**Background**

A logistics operator runs portable palletizing stations at the ends of its packing lines. Its own fitters repair them on site. People walk up to the stations while they work, and there is no fence. The operator needs a collaborative palletizing robot arm with a vacuum gripper, to stand on these stations.

**Goals**

- Carry cartons of 20 kg, up to 300 mm high, with tops from 200 x 200 mm. The suction is at least twice the carton's weight.
- Reach 1,830 mm from the shoulder axis to the tool face.
- Swing at least 120° each way, to serve a pallet on either side.
- Set a carton down beside one that stands 300 mm higher.
- Hold a carton tilted by 30° for as long as needed, and turned on its side for a short time.
- Move at 120°/s in the main axes and 180°/s in those that orient the carton.
- Run 15,000 hours before a drive wears out.
- Let a fitter replace the drive of any joint without opening another joint.

**Constraints**

- 200 arms a year.
- At most 120 kg, with gripper and mounting parts.
- The station holds the arm with four M12 screws from below, on a rectangle of 180 x 260 mm. Its supplies come up through an opening 250 mm from the middle of that rectangle.
- Supply: 48 V DC, 25 A continuous and 60 A peak; air at 6 bar, up to 350 L/min.
- Tool face to ISO 9409-1-80-6-M8.
- The arm is sealed to IP54.
- Safety to ISO 10218-1, with stop functions to ISO 13849-1, category 3. Neither arm nor carton may drop when the power fails.

## Design

**What the far carton asks of the shoulder**

The worst steady load is a 20 kg carton at full stretch, so I start there. I split the reach into 880 mm from shoulder to elbow, 845 mm from elbow to wrist pitch, and 120 mm from there to the tool face. That makes 1,845 mm.

A four-axis palletizer with parallel rods is the obvious layout. Its rods keep the tool plumb, so it can't tilt a carton by 30°. I take six axes: base, shoulder, elbow, forearm roll, wrist pitch and tool roll.

I estimate 9 kg for the gripper, 4 for the wrist, 10 for the forearm, 12 for the elbow and 35 for the upper arm with its two housings. With the tool plumb:

- Elbow: (33 x 0.845 + 10 x 0.5) x 9.81 = 323 N m.
- Shoulder: (33 x 1.725 + 10 x 1.38 + 12 x 0.88 + 35 x 0.36) x 9.81 = 921 N m.

With the tool level these rise to about 467 and 1,064 N m. The wrist then holds 144 N m, because the carton's middle lies 586 mm from its axis.

**One drive in three sizes**

One joint size throughout would simplify the spares. But an elbow link weighs 12 kg and a wrist link 4 kg. Two medium joints at the wrist would add 16 kg at 1.725 m, or 271 N m, and the shoulder would need 1,192 N m. Its motor gives 1,008 all day. So I use three sizes, two joints of each, built alike.

Each drive has a frameless motor, a cup-type strain wave gear and a crossed roller bearing around a hollow shaft. A motor beside the gear would need a belt and a wider housing.

| Joints | Gear | Joint torque, rated / peak | Bearing's tilting moment |
|---|---|---|---|
| base, shoulder | size 50, 160:1 | 688 / 1,534 N m | 2,470 N m |
| elbow, forearm roll | size 40, 120:1 | 361 / 802 N m | 690 N m |
| wrist pitch, tool roll | size 25, 120:1 | 87 / 217 N m | 220 N m |

The next size down fails at the shoulder, where 802 N m peak is less than 921, and at the elbow, where 217 is less than 323. The base axis lifts nothing, but its bearing carries about 1,080 N m of tilt, too much for the medium one. To reach 120°/s in 0.4 s it turns about 135 kg m² at 5.2 rad/s², which takes 700 N m. The forearm roll needs little torque, but its bearing carries 289 N m with the tool plumb and about 430 with it level. The small bearing is good for 220. The tool roll shares the wrist's drive.

The shoulder remains the tight place. At full stretch it holds 921 N m against a rating of 688, and it comes within its rating only inside about 1.38 m. The gear's permitted mean load is 1,096 N m. A larger gear needs a larger barrel: the circular spline is 170 mm across, and its cover already fills a 181 mm bore in a 200 mm nose. So this stays open: the controller must keep the mean load within what the gear's life allows.

Eight M14 screws at 240 N m clamp the large flexspline. Friction holds 8 x 85.7 kN x 0.15 x 0.03 m = 3,080 N m, twice the peak. The small one's M6 screws hold 270 N m against 217.

**Housings that a fitter can open**

A drive screwed in from the nose would hide its screws behind the next link. So the housing has an inner shelf, and twenty screws reach the drive from under the rear cap. The drive is built on the neighbouring link, and slides in at the nose.

Each housing has a side neck and a bulge opposite for boards and wiring. Milling this hollow shape from solid would waste most of the block, and 400 of a size a year is few for a die-casting tool. I sand cast it in A356, with walls of 6, 5 and 4.5 mm, and mill the bores and faces. Every neck screw goes in from outside along the neck's axis, so the casting's back stays closed.

The reducer cases, gear covers and motor housings are turned in 6061. Output flanges and bearing nuts are 7075, and rotor shafts 42CrMo4 with ground bearing seats. The caps are moulded in ABS, on foam gaskets.

**Tubes, and what runs through them**

The links are 6063 extrusions, 140 and 86 mm across, with ten closed screw ports inside. Welded flanges would soften the T6 aluminium beside the seam, so the lathe cuts a spigot on each end instead. Nine screws and a dowel hold each end.

The weakest section is the forearm's turned root, 79.9 mm outside and 77 inside. At 420 N m it sees 420,000 x 39.9 / 273,000 = 61 MPa, without counting the ports. The upper tube's end sees 41 MPa at 1,064 N m. 6063-T6 yields at about 170, but fatigue at the turned corners and ports is still to be worked out.

Two power cores and a bus cable run from board to board through bores of 22 and 12 mm. A bush grips them at the output of each joint that they pass, and a clip under its cap. With 490 mm between the grips, 175° of travel is 357° a metre. The cables bear 360, so no clip may leave less than 487 mm. Two 8 mm air tubes can't pass a 12 mm bore, so they run outside in a 26 mm hose on brackets.

**Holding the carton**

One large cup would lose its vacuum on a small or badly placed carton. I use 42 bellows cups of 48 mm on a 50 mm pitch, each with a check valve. A 200 mm square top, in line with the rows and wholly under the field, covers at least 3 x 3 cups: 9 x 55 = 495 N, against 196 N of weight.

Two extruded profiles are vacuum chamber and frame at once, with an ejector of 150 L/min in each. A milled plate joins them to the arm. The ejectors' valve is open without current, so a stop keeps the carton held.

A shaft with its flanges puts 191 mm between tool face and gripper. The cups then hang 436 mm below the wrist axis. With the forearm level, its tube clears them by 393 mm and its root cone by 356. Without the shaft the tube would clear only 202 mm, less than one carton.

**Building and opening it**

Plate, foot and junction box come first, then the base drive on the foot. The other links are built on the bench, with any drive that belongs on them, and plugged onto the one before, from the base outward. Shelf screws, heat plate, board and cables follow, and the cap closes the joint. The upper tube's cone slides up to uncover the shoulder's screws.

For a repair the fitter takes off cap, board and heat plate, undoes the shelf screws, frees the air hose and draws the outer link off. From the elbow outward the drive comes with it. At the base and shoulder it stays behind. There, and at the elbow with 35 kg beyond it, the link needs a hoist.

**Check against the brief**

- Payload 20 kg: met at every reach on peak torque: 1,064 N m of 1,534 at the shoulder, 467 of 802 at the elbow, 144 of 217 at the wrist. The shoulder's continuous rating is missed beyond 1.38 m, where the controller must limit the mean load.
- Suction: met, at least 2.5 times the weight for a carton in line with the rows. For small turned cartons it is missed: at 27° a 200 mm top can cover only 7 cups, and 7 x 55 = 385 N misses 2 x 196 = 392. So the controller must turn the gripper in line with the carton.
- Reach: met, 1,845 mm against 1,830.
- Swing: the axis turns 175° each way. Whether the outer hose follows to 120° is to be tested.
- Beside a carton 300 mm higher: missed for small cartons gripped in the middle. A level forearm clears, but the adapter plate is 456 mm long and the gripper 359 mm the other way, so a smaller carton can't be set close to a higher one. The controller therefore grips such a carton flush with the gripper's end covers and turns these to the higher one. The air hose hangs less than 300 mm above the cups, so whether it stays clear is to be tested.
- Tilt: met at the wrist, where 30° takes 144 x sin 30° = 72 N m of 87. The elbow's motor alone misses it: with the forearm level and the carton tilted outward it holds 323 + 72 = 395 N m against a rating of 361, so only for a limited time. The shoulder then holds up to 921 + 72 = 993 N m, too near the 1,008 that its motor gives all day. For longer holds the controller closes the brakes of both, which bear 1,440 and 600 N m. A 200 mm carton gripped flush hangs 80 mm off the middle and brings the wrist to 86 N m, too near its rating of 87, so its brake must close too. On its side the carton takes 144 N m at the wrist, under the peak of 217. Whether the cups hold it sideways is to be tested. At a friction of 0.5 nine cups bear 0.5 x 495 = 248 N, not twice the weight, so this is missed, and a ledge on the gripper must carry the carton, reaching past its middle. It must fold away along the profiles' side, to leave their ends free for the higher carton. It must be out at 30° too, where the cups need 196 x (cos 30° + sin 30° / 0.5) = 366 N, and twice that is more than their 495, so that hold is missed too. How the ledge folds, locks and is driven is still to be worked out. Its mass is in none of these sums, so the torques must be worked out again with it.
- Speed: missed for a loaded lift at full stretch. There a 0.4 s ramp would take 921 + 700 = 1,621 N m, over the shoulder's peak of 1,534, and the supply sets a lower limit still. Will the buyer accept slower lifts there? Elsewhere the speed is to be tested under load. At 3,600 rpm the back voltage is 0.14 x 377 x √2/√3 = 43 V, which leaves 5 V.
- Gear life: 10,000 h x (688/790)³ x 2,000/667 = about 19,800 h for the shoulder, if it always goes to full stretch, loaded one way and empty the other, at a mean 25°/s. Acceleration isn't counted, so the 15,000 h aren't shown yet. At that speed they need a mean load under 866 N m, ramps included; to be worked out and tested.
- Drive replacement: met without opening another joint, but the gear must be taken apart to unscrew the output flange from its link.
- Mass: the budget is 98 kg, and my links, with about 38 for base and shoulder, add up to 108. Met either way against 120, without the ledge; to be weighed.
- Mount and supplies: the mount is met, as the plate is tapped M12 on 180 x 260. The sockets lie 225 to 279 mm from its middle, and the opening at 250, whose size must be asked of the buyer.
- Current: a full-speed lift at full stretch takes 921 x 2.09 / 0.7 = 2,750 W, or 57 A, before motor losses. That leaves 3 A for losses, acceleration and the other axes, so the controller slows such lifts. The 25 A mean is to be tested.
- Air: met, 300 L/min of 350.
- Tool face: met, six M8 on an 80 mm circle with a 50 mm pilot.
- IP54: lip seals, O-rings and gaskets close the arm; to be tested. A junction box with open corners would let splashes in, so its four walls are welded together, and eight screws press its flat lid on a foam gasket. Sealant closes the air hose's mouth round its tubes.
- Safety: each board has a second processor and a second stop channel, and each joint two encoder heads. To be tested and certified. With shoulder and elbow turning together the tool can move at 2.09 x (1.845 + 0.965) = 5.9 m/s among people, so scanners for the station come with the arm, and slow it when someone comes near. Contact tests must set that speed.
- Power failure: met for an arm at rest. Referred to the joints, the brakes hold 1,440, 600 and 180 N m, against 1,064, 467 and 144. Stopping from full speed is to be tested. At full stretch the shoulder's brake has 1,440 - 921 = 519 N m left to stop 135 kg m², so a carton going down sinks about 1 m more, and the controller must limit that speed. The carton stays on the cups only while the compressed air lasts. So a bottle of compressed air for the station comes with the arm, with a regulator and a non-return valve for the supply line. It feeds the ejectors until the carton is lowered with the battery-fed brake release. 10 L at 200 bar give about 2,000 L, over 6 minutes at 300 L/min; whether the lowering takes longer is to be tested.

The model below doesn't have the ledge yet, and the arm can't be released without it. Nor may it run before the scanners and the air bottle are in the station.

design.py (build123d, millimetres) builds the pieces and their assembly, and ends with product, the parts list, where each made piece names the folder of its shop programs. Its other words: bodies: what moves as one, the first standing still; joins: how the copies of a body hold; joints: a tree, each at 0 in the pose drawn; couples: gears, screws, belts and cables; cables: drawn only; order: each copy with the way it comes from, and how far; show: about six seconds of the product at work; stands: false if it is held, hung or bolted down; mounted: what a wall, door or bench holds; carries: the load of its use; yearly: how many are made in a year; spec: the ratings, loads, sizes and flows of such a product; drives: what moves each axis; tools: tool points with their payload; tolerances: datums, sizes and fits that matter, by piece. Part 1 of 4:

FILE: design.py
"""Six-axis collaborative palletizing arm of 1,830 mm reach, with a vacuum area gripper for cartons of 20 kg.

All joints are one module in three sizes. In a joint's coordinates z runs from the nose to the cap and the neck
points along +x. Flanges and collars have z = 0 on the face that bears on a neck.
"""

import math
from collections import defaultdict

from build123d import *


# ---------------------------------------------------------------- axes
BASE_HEIGHT = 127  # underside of the base plate to the nose of J1
UPPER_ARM = 880  # J2 to J3
FOREARM = 845  # J3 to J5
BASE_ANGLE = 4.5
SHOULDER_ANGLE = 2.5
SEAM = 1  # running gap at each nose
LEAD_IN = 0.5
EDGE_BREAK = 0.5  # on the edges of the base and adapter plates
SLIP = 0.04  # a pilot is this much under its bore
CAST_PLAY = 0.12  # and the spigot of a neck, tube, reducer case or extension shaft
COVER_PLAY = 0.08  # and those at the gear cover, which is screwed down while the rotor is turned, so that the gear centres itself
DOWEL_FLOAT = 1  # a dowel's slot is this much longer than wide, so that it only clocks the joint
BOND, CLOSE_BOND = 0.05, 0.02  # play of a bonded seat, and of one that must run true
O_RING, O_RING_LEAD_IN = 2, 1  # cord of the rings that seal each neck, reducer case and tube end
O_GROOVE = dict(depth=1.5, width=2.8, land=1.5)  # squeezes them by a quarter

# ---------------------------------------------------------------- screws: ISO 261, ISO 273, ISO 4762
# Cap screws are of class 12.9, and in aluminium are tightened as class 8.8: M3 1.3, M4 3, M5 6, M6 10, M8 25 and M10 50 N m.
# The flexsplines drive by friction on degreased faces, and their screws get the gear maker's torque: M6 18, M10 85 and M14 240 N m.
# The screws of the ABS caps have a nylon patch, and get M3 0.2 and M4 0.35 N m.
# The gripper's end covers bear on their rubber gaskets alone, and their M5 screws get 1.2 N m, crosswise.
# The junction box's lid bears on its foam gasket alone, and its M4 screws get 0.35 N m, crosswise.
# Every other thread in metal is set with medium thread locker, which is not drawn
PITCH = {3: 0.5, 4: 0.7, 5: 0.8, 6: 1, 8: 1.25, 10: 1.5, 12: 1.75, 14: 2}
CLEARANCE = {3: 3.4, 4: 4.5, 5: 5.5, 6: 6.6, 8: 9, 10: 11, 14: 15.5}
COUNTERBORE = {3: 6.5, 4: 8, 5: 9.5, 6: 11, 8: 14, 10: 18}
HEAD = {3: (5.5, 2.5), 4: (7, 3), 5: (8.5, 4), 6: (10, 5), 8: (13, 6), 10: (16, 8), 14: (21, 12)}  # diameter, key
G18, G18_PITCH, G18_CORE = 9.73, 0.907, 8.8  # pipe thread G1/8, ISO 228
GLAND, GLAND_PITCH = 25, 1.5  # conduit thread M25 x 1.5, IEC 60423

# ---------------------------------------------------------------- joint modules: large, medium, small
JOINT_SIZES = dict(
    name=("Large", "Medium", "Small"),
    r=(100, 80, 50),  # nose and barrel
    bulge=(44, 46, 32),  # the barrel stands out this far opposite the neck
    step=(40, 37, 21),  # where the bulge begins
    step_round=(8, 7, 4),
    neck_z=(138, 98, 74),
    neck=(118, 103, 73),  # axis to the neck's mouth
    neck_r=(98, 78, 48.5),
    neck_blend=(8, 7, 5),
    rim_low=(178, 156, 88),  # slanted rim at the end of the bulge
    rim_high=(260, 216, 142),  # and over the neck
    top=(300, 264, 180),
    cap_round=(22, 26, 12),
    cap_inset=(15, 15, 11),  # cap screws from the outside
    cap_m=(4, 4, 3),
    band=(0, 0, 26),  # length of the reducer case that shows as a ring
    wall=(6, 5, 4.5),
    pilot=(180, 140, 88),  # neck joint: pilot, its depth, tapped web, cable hole, screws, dowel
    pilot_depth=(12, 10, 6),
    web=(14, 14, 11),
    neck_hole=(120, 72, 32),
    neck_pcd=(160, 116, 75),
    neck_m=(8, 6, 5),
    dowel=((8, 16), (6, 16), (4, 10)),
    dowel_r=(80, 46, 29.5),
    dowel_angle=(108, 90, 90),
    flange_web=(7, 7, 6),  # output flange: under the neck screws' heads; mouth, floor and depth of its hollow
    flange_hollow=((128, 96, 12), (76, 66, 10), (50, 42, 10)),
    race=((120, 180, 25), (80, 120, 16), (50, 80, 13)),  # crossed roller bearing with a split outer ring: bore, outside, width
    race_rollers=((148.5, 9.5), (99, 6.1), (64.3, 4.9)),  # their circle and diameter
    race_static=(100, 42.1, 20.9),  # kN; a third of it is a tilting moment of 2,470, 690 and 220 N m
    race_grams=((1506, 1114), (402, 298), (157, 113)),
    nut=((184, 1.5), (124, 1.5), (83, 1)),  # thread of the nut that shuts the outer ring
    seal=((140, 160, 10), (95, 110, 8), (60, 72, 7)),  # nose seal, in that nut: bore, outside, width
    case=((192, 44), (150, 15), (93, 9)),  # collar of the reducer case: diameter, end
    nose_depth=(50, 17, 11),  # its bore in the nose
    out_web=(6, 4, 3),  # reducer output behind the inner ring
    gear_size=(50, 40, 25),  # strain wave component set, cup type, high torque, with the sizes of the CSG-2A series
    ratio=(160, 120, 120),
    gear_torque=((688, 1534), (382, 802), (87, 217)),  # rated and repeated peak, N m
    gear_grams=((1600, 640, 960), (850, 340, 510), (210, 84, 126)),
    spline=((170, 22), (135, 17), (85, 10)),  # circular spline: outside, width
    spline_pcd=(150, 120, 75),
    spline_screw=((8, 40), (6, 30), (4, 20)),
    cup=(33, 28.5, 22),  # flexspline: its face to the circular spline's; outside, bore and thickness of its boss
    boss=((80, 40, 10.5), (64, 32, 8.5), (40, 20, 5.5)),
    out_pcd=(60, 50, 30),
    out_screw=((14, 55), (10, 40), (6, 30)),
    in_pcd=(42, 42, 28),  # wave generator, with the plain bored plug that is sold for hollow shafts
    in_screw=((4, 25), (4, 20), (3, 12)),
    tube_seal=((28, 35, 4), (28, 35, 4), (16, 22, 3)),
    cover=((180, 13, 2), (146, 10, 2), (90, 7, 5)),  # gear cover: outside, thickness of its rim, height of its spigot
    front_bearing=("Large", "Large", "Medium"),  # the rotor's bearing in it is the rear one of that size
    motor=((150, 25), (115, 25), (70, 18)),  # frameless motor: diameter, stack
    motor_torque=((9, 25), (4.3, 12), (1.25, 3.5)),  # all day and peak, N m
    motor_kt=(0.155, 0.14, 0.14),  # N m an ampere, wound for 48 V
    motor_grams=((877, 710, 603), (549, 370, 367), (165, 105, 92)),
    motor_gap_d=(116, 87, 51),
    motor_bore=(98, 72, 40),
    motor_rim=(3, 2.8, 2),
    motor_coil=(7.5, 6.5, 5),  # end windings
    motor_slots=(36, 24, 18),
    motor_poles=(42, 28, 20),
    tail=(157, 124, 77),  # motor housing: over the stator, flange, and the screws that hold it on the gear cover
    mount=(5, 4, 3),
    motor_screw=((3, 12), (3, 12), (3, 8)),
    shelf=(10, 8, 7),  # the housing's shelf that the drive is screwed to from under the cap
    mount_pcd=(168, 134, 84),
    mount_screw=((6, 25), (5, 20), (3, 16)),
    bearing=((50, 65), (35, 47), (25, 37)),  # rear rotor bearing
    bearing_name=("6810", "6807", "6805"),
    shaft_bore=(43, 30, 18),
    shaft_flats=(48, 33.5, 23.5),
    tube=((28, 22), (28, 22), (16, 12)),  # cable tube: outside, bore, and how far it stands out of the output flange
    tube_out=(0, -6, 7),
    tube_bearing=((25, 32), (25, 32), (15, 21)),  # behind its code ring
    tube_bearing_name=("6705", "6705", "6702"),
    brake=((100, 32), (87, 27), (56, 18)),  # spring brake: diameter, length
    brake_torque=(9, 5, 1.5),
    brake_grams=((1050, 150), (720, 90), (215, 25)),
    brake_pcd=(90, 76, 48),
    brake_screw=((4, 40), (4, 35), (3, 25)),
    code_d=(72, 56, 36),  # encoder rings
    code_width=(6, 6, 5),
    post_r=(55, 55, 34),  # posts of the reader
    pillar_r=(56, 56, 33.5),  # pillars of the heat plate
    pillar=((5, 10), (5, 10), (4, 7)),  # thread, across flats
    pillar_screw=((5, 12), (5, 12), (4, 12)),
    board=("Large", "Large", "Small"),
    leads=((4, 5), (3.3, 5), (2.2, 4)),  # two PTFE power cores of 6, 4 and 1.5 mm2, and the bus cable, all for 360 degrees of twist a metre
    neck_way=((66, 29), (62, 26), (39.5, 14)),  # where these pass the board on their way to the neck
    neck_riser=(85, 70, 43),  # and where they turn between motor and web
    motor_wire=(4, 3.3, 1.8),  # two PTFE wires a phase, of 6, 4 and 1 mm2, and their hole in the motor housing
    lead_hole=(13.5, 11, 6.5),
)
GEAR_EFFICIENCY = 0.7
NECK_SCREWS, NECK_START = 10, 18
WRIST_PCD = 44  # a second circle in the small neck, for the screws that are reached through the forearm tube
MOUNT_PLACES, MOUNT_FREE, MOTOR_SCREW_PLACES = 24, (0, 11, 12, 23), (0, 11)  # the motor screws' heads clock the drive in the shelf
SPLINE_SCREWS, OUT_SCREWS, OUT_WASHER, OUT_PILOT, COVER_SKIRT = 12, 8, 3, 3, 7
NUT_PINS, NUT_PIN, NUT_RELIEF, RACE_PLAY = 6, (3, 4), 3, 0.02
RACE_UNDER = 0.04  # an inner ring is up to 0.075 under its width
RACE_NIP, RACE_FACE_BAND = 0.04, 0.015  # each half of its seat is this much short of it; the faces that set this hold that either way
SEAL_OVERSIZE = 0.1  # a shaft seal is this much over its bore
FRONT_LIP, JOURNAL_PILOT, SNAP_RING, SNAP_GROOVE = 2, 3, (2.3, 1.2), 0.7  # the snap ring's width and thickness, its groove's depth
ROTOR_SCREWS, BRAKE_SCREWS, PILLARS, POST_ANGLES = 6, 3, 4, (-22, 110, 250)
BEARING_WIDTH, BEARING_FIT, WAVE_SPRING, BEARING_LIP = 7, 0.01, 1, 3
MAGNET_OVERHANG, AIR_GAP, ROTOR_COLLAR, ROTOR_HUB = 2, 0.6, 3, 10
ROTOR_HOLES = (72, 10, 16)  # lighten the large rotor shaft: circle, count, diameter
COIL_GAP, POST_STUD = 1.5, 6
TUBE_BEARING_WIDTH, TUBE_BEARING_LIP = 4, 2
HEAT_PLATE, HEAT_PLATE_ROUND, HEAT_PLATE_OVER_READER = 6, 6, 10
STANDOFF, STANDOFF_HOLE, HEAT_PAD = (3, 10), 4.2, 5  # the board squeezes the pad by a fifth
BOARD, BOARD_SCREW = 1.6, (3, 6)
READER_GAP = 1.5  # code ring to the reading board
STEP_DRAFT = 3
CAST_ROUND = 3
SPOT_FACE = 2  # depth of the seats on both sides of the shelf
MARK = (3, 7, 0.8)  # zero marks on each side of a seam: width, length, depth
CAP_WALL, CAP_DRAFT, CAP_SCREW_ANGLE = 2.8, 1, 115
CAP_SCREW_LENGTH, WELL_FLOOR, WELL_WALL, LUG_WALL = 12, 2.8, 1.8, 3
WELL_FLOAT = 0.5  # more room in the wells' sinks, for the scatter of the cap's shrinkage
GASKET_GAP, GASKET = 1.35, 2  # the foam is squeezed by a third
COVER, COVER_THICK, COVER_ROUND, COVER_SCREWS, COVER_X = 95, 6, 4, 82, -12  # service cover on the large caps
COVER_OPENING, COVER_PILOT, COVER_BOSS, COVER_SCREW = 66, 2.3, 11, (2.9, 16)
COVER_OPENING_ROUND, COVER_SEAL = 10, 5  # the foam round the opening is this wide


class JointSize:
    """One column of JOINT_SIZES, and the heights along the axis that follow from it."""

    def __init__(self, column):
        self.__dict__.update({name: values[column] for name, values in JOINT_SIZES.items()})
        self.rim_slope = math.atan2(self.rim_high - self.rim_low, 2 * self.r + self.bulge)
        self.neck_floor = self.neck - self.pilot_depth
        self.neck_back = self.neck_floor - self.web
        self.floor = self.step + self.wall
        self.reach_out = self.pilot_depth + self.band + SEAM  # output flange's face to the nose
        self.flange = self.flange_web + self.neck_m
        self.nut_start = self.flange + SEAM - self.reach_out
        self.race_start = self.nut_start + self.seal[2]
        self.race_middle, self.race_end = self.race_start + self.race[2] / 2, self.race_start + self.race[2]
        self.race_seat = (self.race[2] - RACE_UNDER) / 2 - RACE_NIP  # length of each half of the inner ring's seat
        self.cup_face = self.race_end + self.out_web
        self.washer_z = self.cup_face + self.boss[2]
        self.teeth = self.gear_size * 2.54
        self.cup_wall = round(0.012 * self.teeth, 1)
        self.spline_start = self.cup_face + self.cup
        self.spline_end = self.spline_start + self.spline[1]
        self.journal = JOINT_SIZES["bearing"][JOINT_SIZES["name"].index(self.front_bearing)]
        self.front_z = self.spline_end + FRONT_LIP
        self.shaft_start = self.front_z - JOURNAL_PILOT
        self.rim_end = self.spline_end + self.cover[1]
        self.cover_end = self.rim_end + self.cover[2]
        self.seat = self.rim_end + self.mount
        self.room_d, self.shelf_bore = self.cover[0] + 1, self.tail + 1
        self.stack_start = self.cover_end + COIL_GAP + self.motor_coil
        self.magnet_start = self.stack_start - MAGNET_OVERHANG
        self.hub_end = self.magnet_start + ROTOR_HUB
        self.stack_end = self.stack_start + self.motor[1]
        self.magnet_end = self.stack_end + MAGNET_OVERHANG
        self.coil_end = self.stack_end + self.motor_coil
        self.bearing_z = self.magnet_end + 7
        self.hub_z = self.bearing_z + BEARING_WIDTH
        self.rear = self.hub_z + WAVE_SPRING + BEARING_LIP
        self.motor_code = self.rear + self.brake[1] + 0.5
        self.shaft_end = self.motor_code + self.code_width
        self.reader = self.shaft_end + READER_GAP
        self.output_code = self.reader + BOARD + READER_GAP
        self.plate_z = self.reader + HEAT_PLATE_OVER_READER
        self.tube_bearing_z = self.plate_z + TUBE_BEARING_LIP
        self.tube_start, self.tube_end = -self.reach_out - self.tube_out, self.tube_bearing_z + TUBE_BEARING_WIDTH
        self.tube_seat = self.tube_bearing[0]
        self.board_z = self.plate_z + STANDOFF[1]
        self.lead_r = max(self.brake[0] + self.lead_hole, self.motor[0] - 2 * self.motor_rim - self.lead_hole) / 2
        self.joint_torque = [min(gear, int(motor * self.ratio * GEAR_EFFICIENCY)) for gear, motor in zip(self.gear_torque, self.motor_torque)]
        self.amps = [round(torque / self.ratio / GEAR_EFFICIENCY / self.motor_kt) for torque in self.joint_torque]
        self.lug_d = HEAD[self.cap_m][0] + 1 + 2 * WELL_WALL + 0.4  # seat for the foot of a cap's well
        self.sink_d = self.lug_d + WELL_FLOAT
        reach, turn = self.r - self.cap_inset, math.radians(CAP_SCREW_ANGLE)
        spots = [(reach, 0)] + [(reach * math.cos(turn) - self.bulge, side * reach * math.sin(turn)) for side in (1, -1)]
        self.lugs = [(x, y, round(self.rim_z(x - self.lug_d / 2) - 2, 1)) for x, y in spots]

    def rim_z(self, x):
        return self.rim_high - (self.r - x) * math.tan(self.rim_slope)

    def rim(self, above=0):
        return Plane((0, 0, self.rim_z(0)), x_dir=(math.cos(self.rim_slope), 0, math.sin(self.rim_slope)),
                     z_dir=(-math.sin(self.rim_slope), 0, math.cos(self.rim_slope))).offset(above)

    def neck_face(self):
        return Plane((self.neck_floor, 0, self.neck_z), x_dir=(0, 0, 1), z_dir=(1, 0, 0))


LARGE, MEDIUM, SMALL = SIZES = [JointSize(column) for column in range(3)]

# ---------------------------------------------------------------- drive boards
# J: the smallest joint that it fits; sockets of the cables; the radius of the leads' sockets, and the thermistor's angle;
# screws: each x, y; heat plate: rear end, half width; pad: x, sizes; motor_plug: pitch, rows' distance, height;
# loop: x of its middle, its clip's post, its fall in a turn, its turns
BOARDS = {
    "Large": dict(J=MEDIUM, r=62, tail=40, hole=30, power_tube=(-20, 51), power_neck=(4, 51), power_wrist=(-42, 53), bus_tube=(-20, -51), bus_neck=(4, -51),
                  motor=79, brake=80, encoder=80, thermistor=(91, 197), pegs=[(-79, -15.7), (-79, -5), (-79, 15.7)], screws=((-58, 22), 41), plate=(-65, 47),
                  pad=(-50, 28, 66), motor_plug=(10, 12.5, 35), loop=(-10, 45, 7, 1)),
    "Small": dict(J=SMALL, r=39.5, tail=29, hole=15, power_tube=(-11, 33), power_neck=(6, 33), bus_tube=(-11, -33), bus_neck=(6, -33),
                  motor=51, brake=52, encoder=52, thermistor=(60, 192), pegs=[], screws=((-35, 14), 24), plate=(-43, 29),
                  pad=(-35, 14, 34), motor_plug=(4.2, 5.5, 24), loop=(-5, 25, 5.3, 2)),
}
LEAD_ANGLES = dict(motor=180, brake=157, encoder=203)
THIN_LEAD, THERMISTOR_LEAD, PLUG = 2.5, 1.2, 12  # brake and encoder lead; the winding's thermistor pair; height of a signal plug in its socket
POWER_PLUGS = {"Large": (7.2, 24), "Small": (5, 16)}  # XT60 and XT30: pitch, height
BOARD_HOLE, PEG = 3.2, 3
BOARD_GROMMET = (2, 1.5)  # width and thickness of its lips
BUSH, BUSH_OVERSIZE, BUSH_LEAD_IN = 14, 0.1, 1.5  # the cables' grip in the tube's mouth is a tenth over the bore
CABLE_WEB, PLUG_WALL = 1, 3  # rubber between the cables; wall of a blind plug
CABLE_CLIP = dict(gap=4.5, tab=2, width=6)  # gap: from its screw to the first cable
BEND, LOOP_EXIT = 3.3, 70  # radius of a cable's bends, in diameters; degrees before its socket at which it leaves the loop
LOOP_DIP = dict(plus=-0.1, minus=1, bus=1.5)  # and how many diameters it dips there, so that they pass one another

# ---------------------------------------------------------------- links
RIBS, PORTS = 20, 10
UPPER_TUBE = dict(d=140, rib=3, wall=2.5, port_r=58.5, port_d=16, screw=8, thread=22, spigot=133, dowel=(8, 20))
FOREARM_TUBE = dict(d=86, rib=2.5, wall=2, port_r=33.5, port_d=12, screw=6, thread=18, spigot=80, dowel=(6, 16))
PORT_ROUND = 1.5
UPPER_TUBE["dowel_ports"], FOREARM_TUBE["dowel_ports"] = (0, 0), (0, 5)  # at each end, on the neutral axis
RIB_SHARE = 0.55  # of the pitch, at the crest
TUBE_PLAY = 1.2  # over the ribs, which stay as extruded
TUBE_PILOT, TUBE_SPIGOT = 8, 9  # depth of a collar's pilot, and the turned length of a tube's end
SHOULDER_COLLAR = dict(band=10, step=3, hub_d=144, bore=100, seat=18, web=15, pcd=LARGE.neck_pcd, neck_web=17)
ELBOW_COLLAR = dict(band=12, cone=17, sleeve_d=148, length=44, bore=78, seat=16, web=15, pcd=MEDIUM.neck_pcd, neck_web=12)
WRIST_COLLAR = dict(length=30, bore=30, seat=12, web=9, pcd=WRIST_PCD, neck_web=10)
FOREARM_FLANGE = dict(ring=7, d=145, thick=13, back_d=123, bore=50, seat=12, web=5, hub_d=88)
SHOULDER_CONE = dict(d=2 * LARGE.neck_r, band=4, cone=44, sleeve_d=148, length=64, bore=188)  # from the collar's band
FOREARM_CONE = dict(d=2 * MEDIUM.r, band=2, cone=36, sleeve_d=94, length=47, bore=150)  # from that ring
TUBE_SCREW = {"shoulder": 35, "elbow": 35, "root": 20, "wrist": 25}
COLLAR_GAP, CONE_PARKED = 0.2, 300  # a collar's band from the neck's mouth; how far the shoulder cone is pushed up the tube for the driver
SET_SCREWS, SET_SCREW, SET_SCREW_INSET = 4, 4, 6  # in the sleeves of the cones and the wrist collar
UPPER_SPAN = UPPER_ARM - LARGE.neck_floor - MEDIUM.neck_floor
FOREARM_SPAN = FOREARM - MEDIUM.neck_z - MEDIUM.reach_out - SMALL.neck_floor
UPPER_TUBE["length"] = UPPER_SPAN - LARGE.pilot_depth - SHOULDER_COLLAR["seat"] - MEDIUM.pilot_depth - ELBOW_COLLAR["seat"]
FOREARM_TUBE["length"] = FOREARM_SPAN - FOREARM_FLANGE["seat"] - SMALL.pilot_depth - WRIST_COLLAR["seat"]

# ---------------------------------------------------------------- hose brackets
HOSE = 26
BRACKET = dict(t=3, bend=6, width=48, foot=42, height=48, hole=35, screws=(18, 34), screw=4)
BRACKET_SCREW, GROMMET = (4, 8), (28, 42, 2.2)  # the grommet's bore, outside and lips
CONDUIT = dict(hex=30, hex_height=6, thread=10, body=30, bore=19, rise=19, bend=30, cuff=35, mouth=16)
UPPER_TUBE["brackets"], UPPER_TUBE["bracket_angle"] = (UPPER_TUBE["length"] - 78,), 90  # from the tube's lower end
FOREARM_TUBE["brackets"], FOREARM_TUBE["bracket_angle"] = (52, FOREARM_TUBE["length"] - 62), 90

# ---------------------------------------------------------------- base
PLATE, PLATE_THICK, PLATE_ROUND = 300, 12, 8
PLATE_OPENING = 160  # under the foot, for its cables
PLATE_MOUNT, PLATE_MOUNT_M = (180, 260), 12  # tapped for the station's screws from below
FOOT_FLANGE, FOOT_FLANGE_THICK, FOOT_CORNER, FOOT_DRAFT = 206, 15, 16, 1
FOOT_SCREW, FOOT_SCREWS, FOOT_SEAT = (10, 25), 170, 13.5  # four on a 240 circle
FOOT_DOWEL, FOOT_DOWEL_Y, FOOT_DOWEL_DEPTH = (6, 16), 58, 9
FOOT_WALL, FOOT_GLAND_Z, FOOT_GLAND_SEAT, GLAND_SEAT_D = 9, 42, 98, 36
FOOT_HEIGHT = BASE_HEIGHT - SEAM - PLATE_THICK
FOOT_FACE = FOOT_HEIGHT - LARGE.pilot_depth
BOX, BOX_Y, BOX_SHEET, BOX_BEND = (192, 200, 57), -205, 2, 2
BOX_FOOT_SCREWS = [(x, y) for x in (-74, 74) for y in (66, 79)]  # reached through the frame
BOX_FRAME, BOX_FRAME_THICK, BOX_LID_INSET = 14, 4, 7  # width and thickness of the tapped frame round the box's opening; the lid's screws from the outside
TRAY_TOP = BOX[2] - BOX_SHEET - GASKET_GAP
BOX_ELBOW_Y, BOX_ELBOW_Z = 42, 24
BOX_SCREW, LID_SCREW = (5, 10), (4, 8)
VALVE_SCREWS, VALVE_Z, VALVE_SCREW = (-68, -16), 18, (5, 10)
VALVE, VALVE_COIL, VALVE_PORTS = (76, 28, 26), (20, 16, 20), (-24, 0, 24)  # supply, ejectors and blow-off
SOCKET_OUT, SOCKET_IN, PANEL_NUT, PANEL_PLAY = 10, 10, 4, 0.5
# The box overhangs the plate, and its sockets look down into the opening of the station's cabinet, through which the plugs come up.
SOCKETS = {"power": (10, -20, 25), "bus": (10, -60, 16), "signal": (45, -70, 16), "air": (55, -25, 16)}  # x, y, thread

# ---------------------------------------------------------------- tool
TOOL_FLANGE_D, TOOL_PCD, TOOL_SCREWS, TOOL_SCREW, TOOL_PILOT, TOOL_PIN = 100, 80, 6, (8, 20), (50, 6), (8, 16)  # ISO 9409-1-80-6-M8
TOOL_PIN_ANGLE = 30  # midway between two screws
TOOL_FLANGE_THICK, TOOL_FLANGE_RIM, TOOL_FLANGE_EDGE = 13, 5, 2
TOOL_FLANGE_SCREWS = (18, 90, 162, 198, 270, 342)
SHAFT_D, SHAFT_LENGTH = 38, 171
SHAFT_FLANGE = dict(d=95, thick=8, spigot=5.5, hub_d=44, hub=4, seat=10, web=7)
SHAFT_SCREWS, SHAFT_PCD, SHAFT_SCREW = 4, 24, (6, 20)
SHAFT_DOWELS, SHAFT_DOWEL_PCD, SHAFT_DOWEL = 2, 26, (6, 16)
ADAPTER, ADAPTER_ROUND, ADAPTER_SLOT, ADAPTER_SLOT_Y, ADAPTER_SLOT_X = (456, 118, 20), 6, 18, 18, (60, 216)
ADAPTER_SCREW, ADAPTER_SCREW_Y, ADAPTER_WEB, ADAPTER_THREAD = (5, 20), 46, 13, 14
ADAPTER_POCKETS, ADAPTER_POCKET_Y, ADAPTER_POCKET = ((40, 110), (132, 222)), 43, (24, 17, 7)  # in the top: along x; width, depth, corner
ADAPTER_SLITS, ADAPTER_SLIT = (156, 214), 6  # in the overhangs, in line with the screws: along x; width
CLIP = dict(height=126, width=15, band=2, reach=24, screw=(5, 10))  # hose clip behind the shaft, from its lower end
CUP_PITCH, CUP_ROWS, CUP_COLUMNS = 50, 3, 7
CUP = dict(d=48, neck=16, height=47, hex=14, hex_height=6, thread=6, spigot=10, bore=5, wall=2)
CUP_NECK, CUP_FOLDS = 8, ((42, 26), (46, 28))  # each fold and the waist under it
PROFILE, PROFILE_GAP = (148, 314, 52), 2
PROFILE_WALL, PROFILE_FLOOR, PROFILE_RIB, PROFILE_WEB = 2, 6, 16, 2.5  # the floor is thick only in a rib over each row of cups
T_SLOT = dict(mouth=6.2, lip=2.5, wide=12, deep=8.5, flare=1.5)  # takes slot-6 nuts; those in the sides are flared
T_SLOT_X = 46
SLOT_NUT = dict(long=17, wide=10.6, thick=5, neck=5.9, rib=0.9)
EJECTOR_D, EJECTOR_Z = 19, 35  # its channel is reamed
AIR_PORTS, EXHAUST, SUCTION_PORTS = (142, 112), (-135, 12), (0, 50)  # along the profile
END_COVER, END_CHAMFER, END_SCREWS, END_SCREW, END_WEB = 21, 8, (132, 35), (5, 25), 11
END_POCKET, END_POCKET_X, END_POCKET_DEEP, END_POCKET_ROUND = (44, 32), 36, 17, 7
END_GASKET_GAP, END_GASKET = 1.6, 2  # the screws squeeze the rubber by a fifth
AIR_TUBE, FITTING_HEIGHT = 8, 21

UP = (Align.CENTER, Align.CENTER, Align.MIN)
DOWN = (Align.CENTER, Align.CENTER, Align.MAX)
FLIP = Rot(180, 0, 0)


# ================================================================ features
def polar(r, angle, z=0):
    return r * math.cos(math.radians(angle)), r * math.sin(math.radians(angle)), z


def circle_of(pcd, count, start=0, z=0):
    return [polar(pcd / 2, start + 360 * k / count, z) for k in range(count)]


def grid_of(wide, long, z=0):
    return [(x * wide / 2, y * long / 2, z) for x, y in ((1, 1), (-1, 1), (-1, -1), (1, -1))]


def from_below(points):
    return [Pos(*point) * FLIP for point in points]


def radial(r, angle, z):
    """A place on a round face, with z pointing outward and x along the axis."""
    return Plane(polar(r, angle, z), x_dir=(0, 0, 1), z_dir=polar(1, angle)).location


def chamfered(corners):
    """The points of an outline of (diameter, z) or (diameter, z, chamfer), as (radius, z)."""
    points = []
    for k, (d, z, *size) in enumerate(corners):
        if not size:
            points.append((d / 2, z))
            continue
        for d2, z2, *_ in (corners[k - 1], corners[(k + 1) % len(corners)]):
            share = size[0] / math.hypot((d2 - d) / 2, z2 - z)
            points.append((d / 2 + (d2 - d) / 2 * share, z + (z2 - z) * share))
    return points


def half_section(corners):
    """The sketch that a round piece is revolved from."""
    with BuildSketch(Plane.XZ) as sketch:
        with BuildLine():
            Polyline(*chamfered(corners), close=True)
        make_face()
    return sketch.sketch


def ring_section(bore, outside, start, end, *edge):
    return half_section([(bore, start, *edge), (outside, start, *edge), (outside, end, *edge), (bore, end, *edge)])


def drill(d, depth):
    Cylinder(d / 2, depth, align=DOWN, mode=Mode.SUBTRACT)


def tap(m, depth):
    """A blind thread, drilled three pitches deeper."""
    drill(m, depth)
    drill(m - PITCH[m], depth + 3 * PITCH[m])


def counterbore(m, sunk, through):
    drill(COUNTERBORE[m], sunk)
    drill(CLEARANCE[m], through)


def break_mouth(d):
    Cone(d / 2, d / 2 + EDGE_BREAK, EDGE_BREAK, align=DOWN, mode=Mode.SUBTRACT)


def dowel_slot(spot, d, depth, align=DOWN):
    """As wide as its dowel, and pointing at the axis, in line with the hole or pilot that locates the joint."""
    x, y, z = spot
    with BuildSketch(Plane.XY.offset(z)) as sketch:
        with Locations((x, y)):
            SlotCenterToCenter(DOWEL_FLOAT, d, rotation=math.degrees(math.atan2(y, x)))
    extrude(sketch.sketch, depth, dir=(0, 0, 1 if align is UP else -1), mode=Mode.SUBTRACT)


def spigot_groove(pilot):
    """An O-ring's groove in a spigot that begins at z = 0: diameter of its mouth and bottom, start and end."""
    return pilot, pilot - 2 * O_GROOVE["depth"], O_GROOVE["land"], O_GROOVE["land"] + O_GROOVE["width"]


def collar_end_groove(pilot, end):
    """The same in a spigot that ends at that height."""
    mouth, bottom, near, far = spigot_groove(pilot)
    return mouth, bottom, end - far, end - near


def socket_groove(pilot, middle):
    return pilot, pilot + 2 * O_GROOVE["depth"], middle - O_GROOVE["width"] / 2, middle + O_GROOVE["width"] / 2


def cut_groove(groove):
    revolve(ring_section(*groove), Axis.Z, mode=Mode.SUBTRACT)


def oval_body(bulge, corners):
    """A body on a stadium, from x = 0 to -bulge, whose side has the corners (r, z) or (r, z, round)."""
    with BuildSketch(Plane.XZ) as side:
        with BuildLine():
            Polyline((0, corners[0][1]), *[corner[:2] for corner in corners], (0, corners[-1][1]), close=True)
        make_face()
        for r, z, *size in corners:
            if size:
                fillet(side.vertices().sort_by_distance((r, z, 0))[0], size[0])
    with BuildPart() as body:
        revolve(Rot(0, 0, -90) * side.sketch, Axis.Z, 180)
        revolve(Pos(-bulge, 0, 0) * Rot(0, 0, 90) * side.sketch, Axis((-bulge, 0, 0), (0, 0, 1)), 180)
        for turn in (90, -90):
            extrude(Rot(0, 0, turn) * side.sketch, bulge, dir=(-1, 0, 0))
    return body.part


# ================================================================ joint housings and caps
def housing_skin(J, stock=0):
    """Nose, barrel and neck as cast, before the rim is cut."""
    under = J.step - J.r * math.tan(math.radians(STEP_DRAFT))
    with BuildPart() as skin:
        add(oval_body(J.bulge, [(1, under), (J.r, J.step, J.step_round), (J.r, J.top)]))
        with Locations((0, 0, -stock)):
            Cylinder(J.r, J.top + stock, align=UP)
        with Locations(J.neck_face().offset(-J.neck_floor)):
            Cylinder(J.neck_r, J.neck + stock, align=UP)
        crease = [edge for edge in skin.edges().filter_by(GeomType.BSPLINE) if abs(math.hypot((edge @ 0.4).Y, (edge @ 0.4).Z - J.neck_z) - J.neck_r) < 0.01]
        fillet(crease, J.neck_blend)
    return skin.part


def housing_room(J):
    """What the core leaves free. A bulkhead carries the shelf, and three lugs under the rim take the cap's screws"""
    front, back, cored, inside = J.seat - SPOT_FACE, J.seat + J.shelf + SPOT_FACE, J.shelf_bore - 2 * SPOT_FACE, J.r - J.wall
    with BuildPart() as room:
        add(oval_body(J.bulge, [(inside, J.floor, CAST_ROUND), (inside, front, CAST_ROUND)]))
        with Locations((0, 0, front)):
            Cylinder(cored / 2, J.wall, align=UP)
        add(oval_body(J.bulge, [(inside, front + J.wall, CAST_ROUND), (inside, J.top + 40)]))
        with BuildPart():
            with Locations(J.neck_face().offset(-J.neck_floor)):
                Cylinder(J.neck_r - J.wall, J.neck_back, align=UP)
            split(bisect_by=Plane.XY.offset(J.floor), keep=Keep.TOP)
        with Locations(J.neck_face().offset(-J.web)):
            Cylinder(J.neck_r - 1, J.r, align=UP, mode=Mode.SUBTRACT)
        revolve(half_section([(cored, front), (4 * J.r, front), (4 * J.r, front + J.wall), (J.room_d + 20, front + J.wall), (J.room_d + 8, back), (cored, back)]),
                Axis.Z, mode=Mode.SUBTRACT)
        if J is LARGE:  # the shelf keeps its thickness up to the neck's web
            with BuildSketch(Plane.XY.offset(front)):
                Rectangle(J.neck, 2 * J.r, align=(Align.MIN, Align.CENTER))
                Circle(J.room_d / 2, mode=Mode.SUBTRACT)
            extrude(amount=back - front, mode=Mode.SUBTRACT)
        for (x, y, z), angle in zip(J.lugs, (0, CAP_SCREW_ANGLE, -CAP_SCREW_ANGLE)):
            with BuildSketch(Plane.XY.offset(z - CAP_SCREW_LENGTH - 4)):
                with Locations(Pos(x, y) * Rot(0, 0, angle) * Pos(J.cap_inset / 2, 0)):
                    SlotCenterToCenter(J.cap_inset, J.lug_d + 2 * LUG_WALL)
            extrude(amount=J.top, mode=Mode.SUBTRACT)
    return room.part


def nose_bores(J):
    """Pilot of the reducer case, room for the gear cover, and the shelf with a seat on each side."""
    pilot, back = J.case[0], J.seat + J.shelf
    return [(0, 0), (pilot + 2 * O_RING_LEAD_IN, 0), (pilot, O_RING_LEAD_IN), (pilot, J.nose_depth), (J.room_d, J.nose_depth), (J.room_d, J.seat),
            (J.shelf_bore, J.seat), (J.shelf_bore, back), (J.room_d, back), (J.room_d, back + SPOT_FACE + 1), (0, back + SPOT_FACE + 1)]


def neck_bores(J):
    """Pilot and cable hole, from the neck's face."""
    return [(0, J.pilot_depth), (J.pilot + 2 * O_RING_LEAD_IN, J.pilot_depth), (J.pilot, J.pilot_depth - O_RING_LEAD_IN), (J.pilot, 0),
            (J.neck_hole, 0), (J.neck_hole, -J.web - 0.5), (0, -J.web - 0.5)]


def neck_screw_spots(pcd, z=0):
    return circle_of(pcd, NECK_SCREWS, NECK_START, z)


def neck_thread_spots(J):
    return neck_screw_spots(J.neck_pcd) + (neck_screw_spots(WRIST_PCD) if J is SMALL else [])


def neck_thread(J):
    """Depth of the threads, which run out behind the web."""
    return J.web + 2 * PITCH[J.neck_m]


def dowel_spot(J, z=0):
    return polar(J.dowel_r, J.dowel_angle, z)


def mount_places(J, z):
    return circle_of(J.mount_pcd, MOUNT_PLACES, 180 / MOUNT_PLACES, z)


def mount_spots(J, z):
    return [spot for k, spot in enumerate(mount_places(J, z)) if k not in MOUNT_FREE]


def motor_screw_spots(J, z):
    return [mount_places(J, z)[k] for k in MOTOR_SCREW_PLACES]


def cut_neck_joint(J, face):
    """The hollow side of a neck joint. Its web is tapped, so its screws are driven from outside the housing."""
    revolve(face.location * half_section(neck_bores(J)), Axis(face.origin, face.z_dir), mode=Mode.SUBTRACT)
    with Locations(face):
        with Locations(*neck_thread_spots(J)):
            tap(J.neck_m, neck_thread(J))
        with Locations(dowel_spot(J)):
            drill(J.dowel[0], J.dowel[1] / 2 + 0.5)


def mark_spots(r, z=0):
    return circle_of(2 * (r - MARK[2]) + MARK[0], 2, 90, z)


def housing(J):
    with BuildPart() as part:
        add(housing_skin(J))
        split(bisect_by=J.rim(), keep=Keep.BOTTOM)
        add(housing_room(J), mode=Mode.SUBTRACT)
        revolve(half_section(nose_bores(J)), Axis.Z, mode=Mode.SUBTRACT)
        for spots, d in ((mount_spots(J, J.seat), CLEARANCE[J.mount_screw[0]]), (motor_screw_spots(J, J.seat), COUNTERBORE[J.motor_screw[0]])):
            with Locations(*from_below(spots)):
                drill(d, J.shelf)
        with Locations(*from_below(mark_spots(J.r)), *[J.neck_face().location * Pos(*spot) for spot in mark_spots(J.neck_r, J.pilot_depth)]):
            drill(*MARK[:2])
        cut_neck_joint(J, J.neck_face())
        with Locations(*J.lugs):
            Cylinder(J.sink_d / 2, 20, align=UP, mode=Mode.SUBTRACT)
            tap(J.cap_m, CAP_SCREW_LENGTH - 1)
    return part.part


def cap_body(J, inset=0):
    """The cap's outside, or its inside at a wall's inset; both run on below the rim."""
    taper, low = math.tan(math.radians(CAP_DRAFT)), J.rim_low - 20
    return oval_body(J.bulge, [(J.r - inset + 20 * taper, low - inset),
                               (J.r - inset - (J.top - inset - J.rim_low) * taper, J.top - inset, J.cap_round - inset)])


def cap_well(J, lug, outside):
    """A screw's well as the tube's outside, or as its bore with the screw's hole."""
    x, y, z = lug
    taper, bore = math.tan(math.radians(CAP_DRAFT)), HEAD[J.cap_m][0] + 1
    if outside:
        corners = [(0, z), (bore + 2 * WELL_WALL, z), (bore + 2 * WELL_WALL + 2 * (J.top - z) * taper, J.top), (0, J.top)]
    else:
        hole, floor = CLEARANCE[J.cap_m], z + WELL_FLOOR
        corners = [(0, z), (hole, z), (hole + 0.1, floor), (bore, floor), (bore + 2 * (J.top + 1 - floor) * taper, J.top + 1), (0, J.top + 1)]
    with BuildPart() as well:
        revolve(Pos(x, y, 0) * half_section(corners), Axis((x, y, 0), (0, 0, 1)))
    return well.part


def cover_screw_spots(z=0):
    return [(x + COVER_X, y, z) for x, y, _ in grid_of(COVER_SCREWS, COVER_SCREWS)]


def cover_opening(grown=0):
    with BuildSketch() as sketch:
        RectangleRounded(COVER_OPENING + 2 * grown, COVER_OPENING + 2 * grown, COVER_OPENING_ROUND + grown)
    return sketch.sketch


def cap(J):
    with BuildPart() as part:
        add(cap_body(J))
        add(cap_body(J, CAP_WALL), mode=Mode.SUBTRACT)
        split(bisect_by=J.rim(GASKET_GAP), keep=Keep.TOP)
        for lug in J.lugs:
            add(cap_well(J, lug, True) & cap_body(J, CAP_WALL / 2))
            add(cap_well(J, lug, False), mode=Mode.SUBTRACT)
        if J is LARGE:  # opening, seat for the foam and bosses of the service cover
            with Locations(*cover_screw_spots(J.top - 1)):
                Cone(2.8, 3, COVER_BOSS + 1, align=DOWN)
            with Locations(*cover_screw_spots(J.top)):
                Cone(COVER_PILOT / 2 - 0.05, COVER_PILOT / 2 + 0.05, COVER_BOSS, align=DOWN, mode=Mode.SUBTRACT)
            for grown, deep, mode in ((COVER_SEAL + 2, CAP_WALL + GASKET_GAP, Mode.ADD), (COVER_SEAL + 0.3, GASKET_GAP, Mode.SUBTRACT),
                                      (0, CAP_WALL + GASKET_GAP, Mode.SUBTRACT)):
                extrude(Pos(COVER_X, 0, J.top) * cover_opening(grown), -deep, mode=mode)
    return part.part


def cap_gasket(J):
    """Flat, in the plane of the rim: the slant stretches the stadium's ends into ellipses."""
    stretch = 1 / math.cos(J.rim_slope)
    with BuildPart() as part:
        with BuildSketch():
            for r, mode in ((J.r - 0.4, Mode.ADD), (J.r - J.wall, Mode.SUBTRACT)):
                with Locations((0, 0), (-J.bulge * stretch, 0)):
                    Ellipse(r * stretch, r, mode=mode)
                Rectangle(J.bulge * stretch, 2 * r, align=(Align.MAX, Align.CENTER), mode=mode)
        extrude(amount=GASKET)
    return part.part


def make_cover_gasket():
    with BuildPart() as part:
        extrude(cover_opening(COVER_SEAL) - cover_opening(), GASKET)
    return part.part


def make_service_cover():
    with BuildPart() as part:
        with BuildSketch():
            RectangleRounded(COVER, COVER, COVER_ROUND)
            with GridLocations(COVER_SCREWS, COVER_SCREWS, 2, 2):
                Circle(CLEARANCE[3] / 2, mode=Mode.SUBTRACT)
        extrude(amount=COVER_THICK)
    return part.part


# ================================================================ made parts of the drives
def cut_neck_holes(J, pcd, web, top):
    """The spigot side of a neck joint: the O-ring's groove, ten holes that are sunk from the top down to the web, and the dowel's hole."""
    cut_groove(spigot_groove(J.pilot))
    with Locations(*neck_screw_spots(pcd, top)):
        counterbore(J.neck_m, top - web, top)
    with Locations(*from_below([dowel_spot(J)])):
        drill(J.dowel[0], J.dowel[1] / 2 + 0.5)


def output_flange_outline(J):
    """Spigot for the neck, the nose seal's land, and half of the inner ring's seat."""
    (mouth, floor, deep), seat = J.flange_hollow, J.race[0] - RACE_PLAY
    shoulder, top = J.reach_out + J.race_middle - J.race_seat, J.reach_out + J.race_middle
    return [(mouth, 0), (J.pilot - CAST_PLAY, 0, LEAD_IN), (J.pilot - CAST_PLAY, J.flange, LEAD_IN), (J.seal[0], J.flange), (J.seal[0], shoulder, 1),
            (seat, shoulder), (seat, top, LEAD_IN), (J.tube_seat, top, 0.3), (J.tube_seat, deep, LEAD_IN), (floor, deep)]


def output_screw_spots(J, z=0):
    return circle_of(J.out_pcd, OUT_SCREWS, 0, z)


def output_flange(J):
    top = J.reach_out + J.race_middle
    with BuildPart() as part:
        revolve(half_section(output_flange_outline(J)), Axis.Z)
        cut_neck_holes(J, J.neck_pcd, J.flange_web, J.flange)
        with Locations(*output_screw_spots(J, top)):
            drill(J.out_screw[0], top - J.flange_hollow[2])
    return part.part


def reducer_output_outline(J):
    """The other half of the inner ring's seat, and the flexspline's pilot."""
    bore, seat, pilot, top = J.tube[0] + 1, J.race[0] - RACE_PLAY, J.boss[1] - RACE_PLAY, J.cup_face + OUT_PILOT
    shoulder = J.race_middle + J.race_seat
    return [(bore, J.race_middle, 0.3), (seat, J.race_middle, LEAD_IN), (seat, shoulder), (J.seal[0], shoulder), (J.seal[0], J.cup_face, LEAD_IN),
            (pilot, J.cup_face), (pilot, top, 0.3), (bore, top, 0.3)]


def reducer_output(J):
    """The flexspline's screws draw it on the output flange, and so clamp the inner ring."""
    with BuildPart() as part:
        revolve(half_section(reducer_output_outline(J)), Axis.Z)
        with Locations(*output_screw_spots(J, J.cup_face)):
            drill(CLEARANCE[J.out_screw[0]], J.cup_face - J.race_middle)
    return part.part


def flexspline_washer(J):
    m = J.out_screw[0]
    with BuildPart() as part:
        with BuildSketch():
            Circle((J.out_pcd + HEAD[m][0]) / 2)
            Circle(J.tube[0] / 2 + 0.5, mode=Mode.SUBTRACT)
            with Locations(*output_screw_spots(J)):
                Circle(CLEARANCE[m] / 2, mode=Mode.SUBTRACT)
        extrude(amount=OUT_WASHER)
    return part.part


def reducer_case_outline(J, thread_d):
    """Collar for the nose, seat of the circular spline, room for the cup, seat of the outer ring and the nut's thread."""
    collar, end, body, room = J.case[0] - CAST_PLAY, J.case[1], J.spline[0] - COVER_PLAY, math.ceil(J.teeth) + 3
    mouth = (thread_d, J.nut_start, LEAD_IN + (J.nut[0] - thread_d) / 2)
    front = [mouth, (collar, J.nut_start, LEAD_IN)]
    if J.band:  # it stands out of the nose, with a skirt over the output flange
        skirt = J.pilot + 1.5
        front = [mouth, (skirt, J.nut_start), (skirt, -J.band, LEAD_IN), (2 * J.r, -J.band, LEAD_IN), (2 * J.r, -SEAM / 2, LEAD_IN),
                 (collar, -SEAM / 2)]
    return [*front, (collar, end, LEAD_IN), (body, end), (body, J.spline_start, LEAD_IN), (room, J.spline_start, LEAD_IN), (room, J.cup_face + 1),
            (J.seal[1], J.cup_face + 1), (J.seal[1], J.race_end), (J.race[1], J.race_end), (J.race[1], J.race_start + NUT_RELIEF, 0.3),
            (thread_d, J.race_start + NUT_RELIEF)]


def case_grooves(J):
    """For the O-rings in the nose and under the gear cover's skirt."""
    return [collar_end_groove(*J.case), collar_end_groove(J.spline[0], J.spline_start)]


def nut_relief(J):
    d, pitch = J.nut
    return d - pitch, d + 0.4, J.race_start + 0.5, J.race_start + NUT_RELIEF


def spline_screw_spots(J, z):
    return circle_of(J.spline_pcd, SPLINE_SCREWS, 0, z)


def spline_screw_seat(J):
    return J.rim_end - J.spline_screw[0] - 0.5


def case_thread(J):
    m, length = J.spline_screw
    return length - (spline_screw_seat(J) - J.spline_start) + 2 * PITCH[m]


def reducer_case(J):
    with BuildPart() as part:
        revolve(half_section(reducer_case_outline(J, J.nut[0])), Axis.Z)
        for groove in (*case_grooves(J), nut_relief(J)):
            cut_groove(groove)
        with Locations(*spline_screw_spots(J, J.spline_start)):
            tap(J.spline_screw[0], case_thread(J))
        if J.band:
            with Locations(*mark_spots(J.r, -SEAM / 2)):
                drill(*MARK[:2])
    return part.part


def bearing_nut_outline(J):
    d, pitch = J.nut
    return [(J.seal[1], J.nut_start, LEAD_IN), (d, J.nut_start, pitch), (d, J.race_start, pitch), (J.seal[1], J.race_start, 0.3)]


def nut_pin_spots(J):
    return circle_of((J.seal[1] + J.nut[0] - 2 * J.nut[1]) / 2, NUT_PINS, 0, J.nut_start)


def bearing_nut(J):
    """Turned with a pin spanner."""
    with BuildPart() as part:
        revolve(half_section(bearing_nut_outline(J)), Axis.Z)
        with Locations(*from_below(nut_pin_spots(J))):
            drill(*NUT_PIN)
    return part.part


def gear_cover_outline(J):
    """Its skirt centres the circular spline and the case, and its spigot the motor housing."""
    outside, skirt, spigot, lip = J.cover[0], J.spline_start - COVER_SKIRT, J.motor[0] + BOND - COVER_PLAY, J.journal[1] - 4
    return [(lip, J.spline_end, 0.3), (J.spline[0], J.spline_end), (J.spline[0], skirt, O_RING_LEAD_IN), (outside, skirt, LEAD_IN), (outside, J.rim_end, LEAD_IN),
            (spigot, J.rim_end), (spigot, J.cover_end, LEAD_IN), (J.journal[1], J.cover_end, LEAD_IN), (J.journal[1], J.front_z), (lip, J.front_z)]


def snap_groove(J):
    start = J.front_z + BEARING_WIDTH
    return J.journal[1], J.journal[1] + 2 * SNAP_GROOVE, start, start + SNAP_RING[1]


def gear_cover(J):
    with BuildPart() as part:
        revolve(half_section(gear_cover_outline(J)), Axis.Z)
        cut_groove(snap_groove(J))
        with Locations(*spline_screw_spots(J, J.cover_end)):
            counterbore(J.spline_screw[0], J.cover_end - spline_screw_seat(J), J.cover_end - J.spline_end)
        for spots, m in ((mount_spots(J, J.rim_end), J.mount_screw[0]), (motor_screw_spots(J, J.rim_end), J.motor_screw[0])):
            with Locations(*spots):
                tap(m, J.cover[1] + 2 * PITCH[m])
    return part.part


def motor_housing_outline(J):
    bore, coil_room, lip = J.motor[0] + BOND, J.motor[0] - 2 * J.motor_rim + 2, J.bearing[1] - 4
    return [(bore, J.rim_end, LEAD_IN), (J.cover[0], J.rim_end, LEAD_IN), (J.cover[0], J.seat), (J.tail, J.seat), (J.tail, J.rear, 1), (lip, J.rear, LEAD_IN),
            (lip, J.rear - BEARING_LIP), (J.bearing[1], J.rear - BEARING_LIP), (J.bearing[1], J.bearing_z, LEAD_IN), (coil_room, J.bearing_z),
            (coil_room, J.stack_end), (bore, J.stack_end)]


def brake_spots(J, z=0):
    return circle_of(J.brake_pcd, BRAKE_SCREWS, 0, z)


def post_spots(J, z=0):
    return [polar(J.post_r, angle, z) for angle in POST_ANGLES]


def pillar_spots(J, z=0):
    return circle_of(2 * J.pillar_r, PILLARS, 45, z)


def lead_spot(J, z=0):
    return polar(J.lead_r, LEAD_ANGLES["motor"], z)

def motor_housing(J):
    with BuildPart() as part:
        revolve(half_section(motor_housing_outline(J)), Axis.Z)
        for spots, m in ((mount_spots(J, J.seat), J.mount_screw[0]), (motor_screw_spots(J, J.seat), J.motor_screw[0])):
            with Locations(*spots):
                drill(CLEARANCE[m], J.mount)
        with Locations(*brake_spots(J, J.rear)):
            drill(J.brake_screw[0], J.rear - J.bearing_z)
        with Locations(*post_spots(J, J.rear)):
            tap(3, POST_STUD + 1)
        with Locations(*pillar_spots(J, J.rear)):
            tap(J.pillar[0], POST_STUD + 1.5)
        with Locations(lead_spot(J, J.rear)):  # the motor's wires leave beside the brake and get their plug afterwards, so the drive passes the shelf
            drill(J.lead_hole, J.rear - J.coil_end)
    return part.part


def rotor_shaft_outline(J, stock=0):
    """Both bearings' seats are ground to k5; stock is what the lathe leaves on their diameter."""
    bore, seat, journal = J.bearing[0], J.bearing[0] + BEARING_FIT + stock, J.journal[0] + BEARING_FIT + stock
    shoulder, collar, hub, mouth = J.journal[0] + 4, J.motor_bore + 6, J.motor_bore - BOND, J.tube[0] + 2
    shoulder_z, collar_z = J.front_z + BEARING_WIDTH, J.magnet_start - ROTOR_COLLAR
    return [(mouth, J.shaft_start, 0.3), (journal, J.shaft_start, LEAD_IN), (journal, shoulder_z), (shoulder, shoulder_z), (shoulder, collar_z),
            (collar, collar_z, LEAD_IN), (collar, J.magnet_start), (hub, J.magnet_start), (hub, J.hub_end, LEAD_IN), (bore + 1.6, J.hub_end),
            (bore + 1.6, J.bearing_z), (seat, J.bearing_z), (seat, J.hub_z), (bore - BOND, J.hub_z + 1), (bore - BOND, J.shaft_end, 0.3),
            (J.shaft_bore, J.shaft_end, 0.3), *([(J.shaft_bore, collar_z), (mouth, collar_z)] if J.shaft_bore > mouth else [])]


def rotor_screw_spots(J, z):
    return circle_of(J.in_pcd, ROTOR_SCREWS, 0, z)


def rotor_screw_seat(J):
    return J.spline_start + J.in_screw[0] + 0.5


def rotor_thread(J):
    m, length = J.in_screw
    return length - (J.shaft_start - rotor_screw_seat(J)) + 2 * PITCH[m]


def rotor_hole_spots(z):
    return circle_of(*ROTOR_HOLES[:2], 0, z)


def rotor_shaft(J):
    with BuildPart() as part:
        revolve(half_section(rotor_shaft_outline(J)), Axis.Z)
        with Locations(*from_below(rotor_screw_spots(J, J.shaft_start))):
            tap(J.in_screw[0], rotor_thread(J))
        if J is LARGE:
            with Locations(*rotor_hole_spots(J.hub_end)):
                drill(ROTOR_HOLES[2], ROTOR_HUB + ROTOR_COLLAR)
        with Locations(*circle_of(J.shaft_flats - BOND + 10, 2, 90, J.hub_z)):  # two flats drive the brake's hub
            Box(J.bearing[0], 10, J.shaft_end - J.hub_z, align=UP, mode=Mode.SUBTRACT)
    return part.part


def cable_tube_outline(J):
    """One seat at the rear carries both the code ring and the bearing; the tube seal slides over its shoulder."""
    (outside, bore), front, rear = J.tube, J.tube_seat - BOND, J.tube_seat - CLOSE_BOND
    shoulder = (outside, J.output_code) if J is SMALL else (outside, J.output_code, 1)
    return [(bore, J.tube_start, LEAD_IN), (front, J.tube_start, 0.3), (front, J.race_middle), (outside, J.race_middle),
            shoulder, (rear, J.output_code), (rear, J.tube_end, 0.3), (bore, J.tube_end, LEAD_IN)]


def cable_tube(J):
    with BuildPart() as part:
        revolve(half_section(cable_tube_outline(J)), Axis.Z)
    return part.part


def board_screw_spots(size, z=0):
    along, across = BOARDS[size]["screws"]
    return [(x, side * across, z) for x in along for side in (1, -1)]


def heat_plate_blank(size):
    J, (rear, half) = BOARDS[size]["J"], BOARDS[size]["plate"]
    with BuildSketch() as sketch:
        with Locations(((rear + half) / 2, 0)):
            RectangleRounded(half - rear, 2 * half, HEAT_PLATE_ROUND)
        Circle(J.tube_bearing[1] / 2 - 1, mode=Mode.SUBTRACT)
    return sketch.sketch


def heat_plate(size):
    """Steadies the cable tube's end, carries the board, and leads the bridge's heat through its pillars into the motor housing."""
    J = BOARDS[size]["J"]
    seat = J.tube_bearing[1] - BEARING_FIT
    with BuildPart() as part:
        extrude(heat_plate_blank(size), HEAT_PLATE)
        revolve(half_section([(0, TUBE_BEARING_LIP), (seat, TUBE_BEARING_LIP), (seat, HEAT_PLATE - LEAD_IN), (seat + 2 * LEAD_IN, HEAT_PLATE), (0, HEAT_PLATE)]),
                Axis.Z, mode=Mode.SUBTRACT)
        for spots, d in ((pillar_spots(J, HEAT_PLATE), CLEARANCE[J.pillar[0]]), (board_screw_spots(size, HEAT_PLATE), STANDOFF_HOLE)):
            with Locations(*spots):
                drill(d, HEAT_PLATE)
    return part.part


def drive_board(size):
    B = BOARDS[size]
    J = B["J"]
    with BuildPart() as part:
        with BuildSketch() as sketch:
            with Locations((-B["tail"] / 2, 0)):
                SlotCenterToCenter(B["tail"], 2 * B["r"])
            with Locations(*[lug[:2] for lug in J.lugs]):
                Circle(J.lug_d / 2 + 4.5, mode=Mode.SUBTRACT)
            Circle(B["hole"] / 2, mode=Mode.SUBTRACT)
            with Locations(*board_screw_spots(size)):
                Circle(BOARD_HOLE / 2, mode=Mode.SUBTRACT)
            for spot in B["pegs"]:  # of the motor's socket
                with Locations(spot):
                    Circle(PEG / 2, mode=Mode.SUBTRACT)
        extrude(amount=BOARD)
    return part.part


# ================================================================ bought parts of the drives
def output_bearing(J, inner):
    """The row of crossed rollers is drawn as a ridge on the inner ring"""
    (bore, outside, wide), (pitch, roller) = J.race, J.race_rollers
    middle, half, face = wide / 2, 0.707 * roller, RACE_UNDER / 2 if inner else 0
    back, track, vee = (bore, pitch - 0.5, pitch) if inner else (outside, pitch + 0.5, pitch + 0.5)
    ridge = [(vee, middle - half), (vee + 2 * half, middle), (vee, middle + half)]
    if inner:
        ridge = [(track, middle - half), *ridge, (track, middle + half)]
    with BuildPart() as part:
        revolve(half_section([(back, face, wide / 20), (track, face), *ridge, (track, wide - face), (back, wide - face, wide / 20)]), Axis.Z)
        if not inner:  # the seam of the split ring
            cut_groove((outside, outside - 0.8, middle - wide / 50, middle + wide / 50))
    return part.part


def circular_spline(J):
    """The fine teeth of the set are drawn as smooth faces"""
    with BuildPart() as part:
        revolve(ring_section(J.teeth + 0.2, J.spline[0] - RACE_PLAY, J.spline_start, J.spline_end, LEAD_IN), Axis.Z)
        with Locations(*spline_screw_spots(J, J.spline_end)):
            drill(CLEARANCE[J.spline_screw[0]], J.spline[1])
    return part.part


def flexspline(J):
    (boss, bore, thick), face, mouth, inside = J.boss, J.cup_face, J.spline_end - 0.5, J.teeth - 2 * J.cup_wall
    with BuildPart() as part:
        revolve(half_section([(bore, face, 0.3), (boss, face), (boss, face + 1), (J.teeth, face + 1, 3), (J.teeth, mouth), (inside, mouth),
                              (inside, face + 1 + J.cup_wall, 2.4), (boss, face + 1 + J.cup_wall), (boss, J.washer_z), (bore, J.washer_z)]), Axis.Z)
        with Locations(*output_screw_spots(J, J.washer_z)):
            drill(CLEARANCE[J.out_screw[0]], thick)
    return part.part


def wave_generator(J):
    """Cam and flexible bearing as one solid"""
    (_, seal, wide), cam, back = J.tube_seal, J.teeth - 2 * J.cup_wall - 0.2, J.spline_end - 0.5
    bore, hub, pilot = J.tube[0] + 2, J.journal[0] + 4, J.journal[0] + BEARING_FIT + RACE_PLAY
    with BuildPart() as part:
        revolve(half_section([(bore, J.spline_start, LEAD_IN), (cam, J.spline_start, 1), (cam, back, 1), (hub, back), (hub, J.front_z), (pilot, J.front_z, 0.3),
                              (pilot, J.shaft_start), (seal, J.shaft_start, 0.3), (seal, J.shaft_start - wide), (bore, J.shaft_start - wide)]), Axis.Z)
        with Locations(*from_below(rotor_screw_spots(J, J.spline_start))):
            counterbore(J.in_screw[0], rotor_screw_seat(J) - J.spline_start, J.shaft_start - J.spline_start)
    return part.part


def snap_ring(J):
    """Holds the front bearing against the wave generator's thrust."""
    _, outside, start, end = snap_groove(J)
    with BuildPart() as part:
        revolve(ring_section(outside - 2 * SNAP_RING[0], outside, 0, end - start), Axis.Z, 345)
    return part.part


def stator(J):
    with BuildPart() as part:
        revolve(ring_section(J.motor_gap_d, J.motor[0], J.stack_start, J.stack_end), Axis.Z)
        with Locations((0, 0, J.stack_start)), PolarLocations(J.motor_gap_d / 2, J.motor_slots):
            Box(2.4, 1.2, J.motor[1], align=UP, mode=Mode.SUBTRACT)
    return part.part
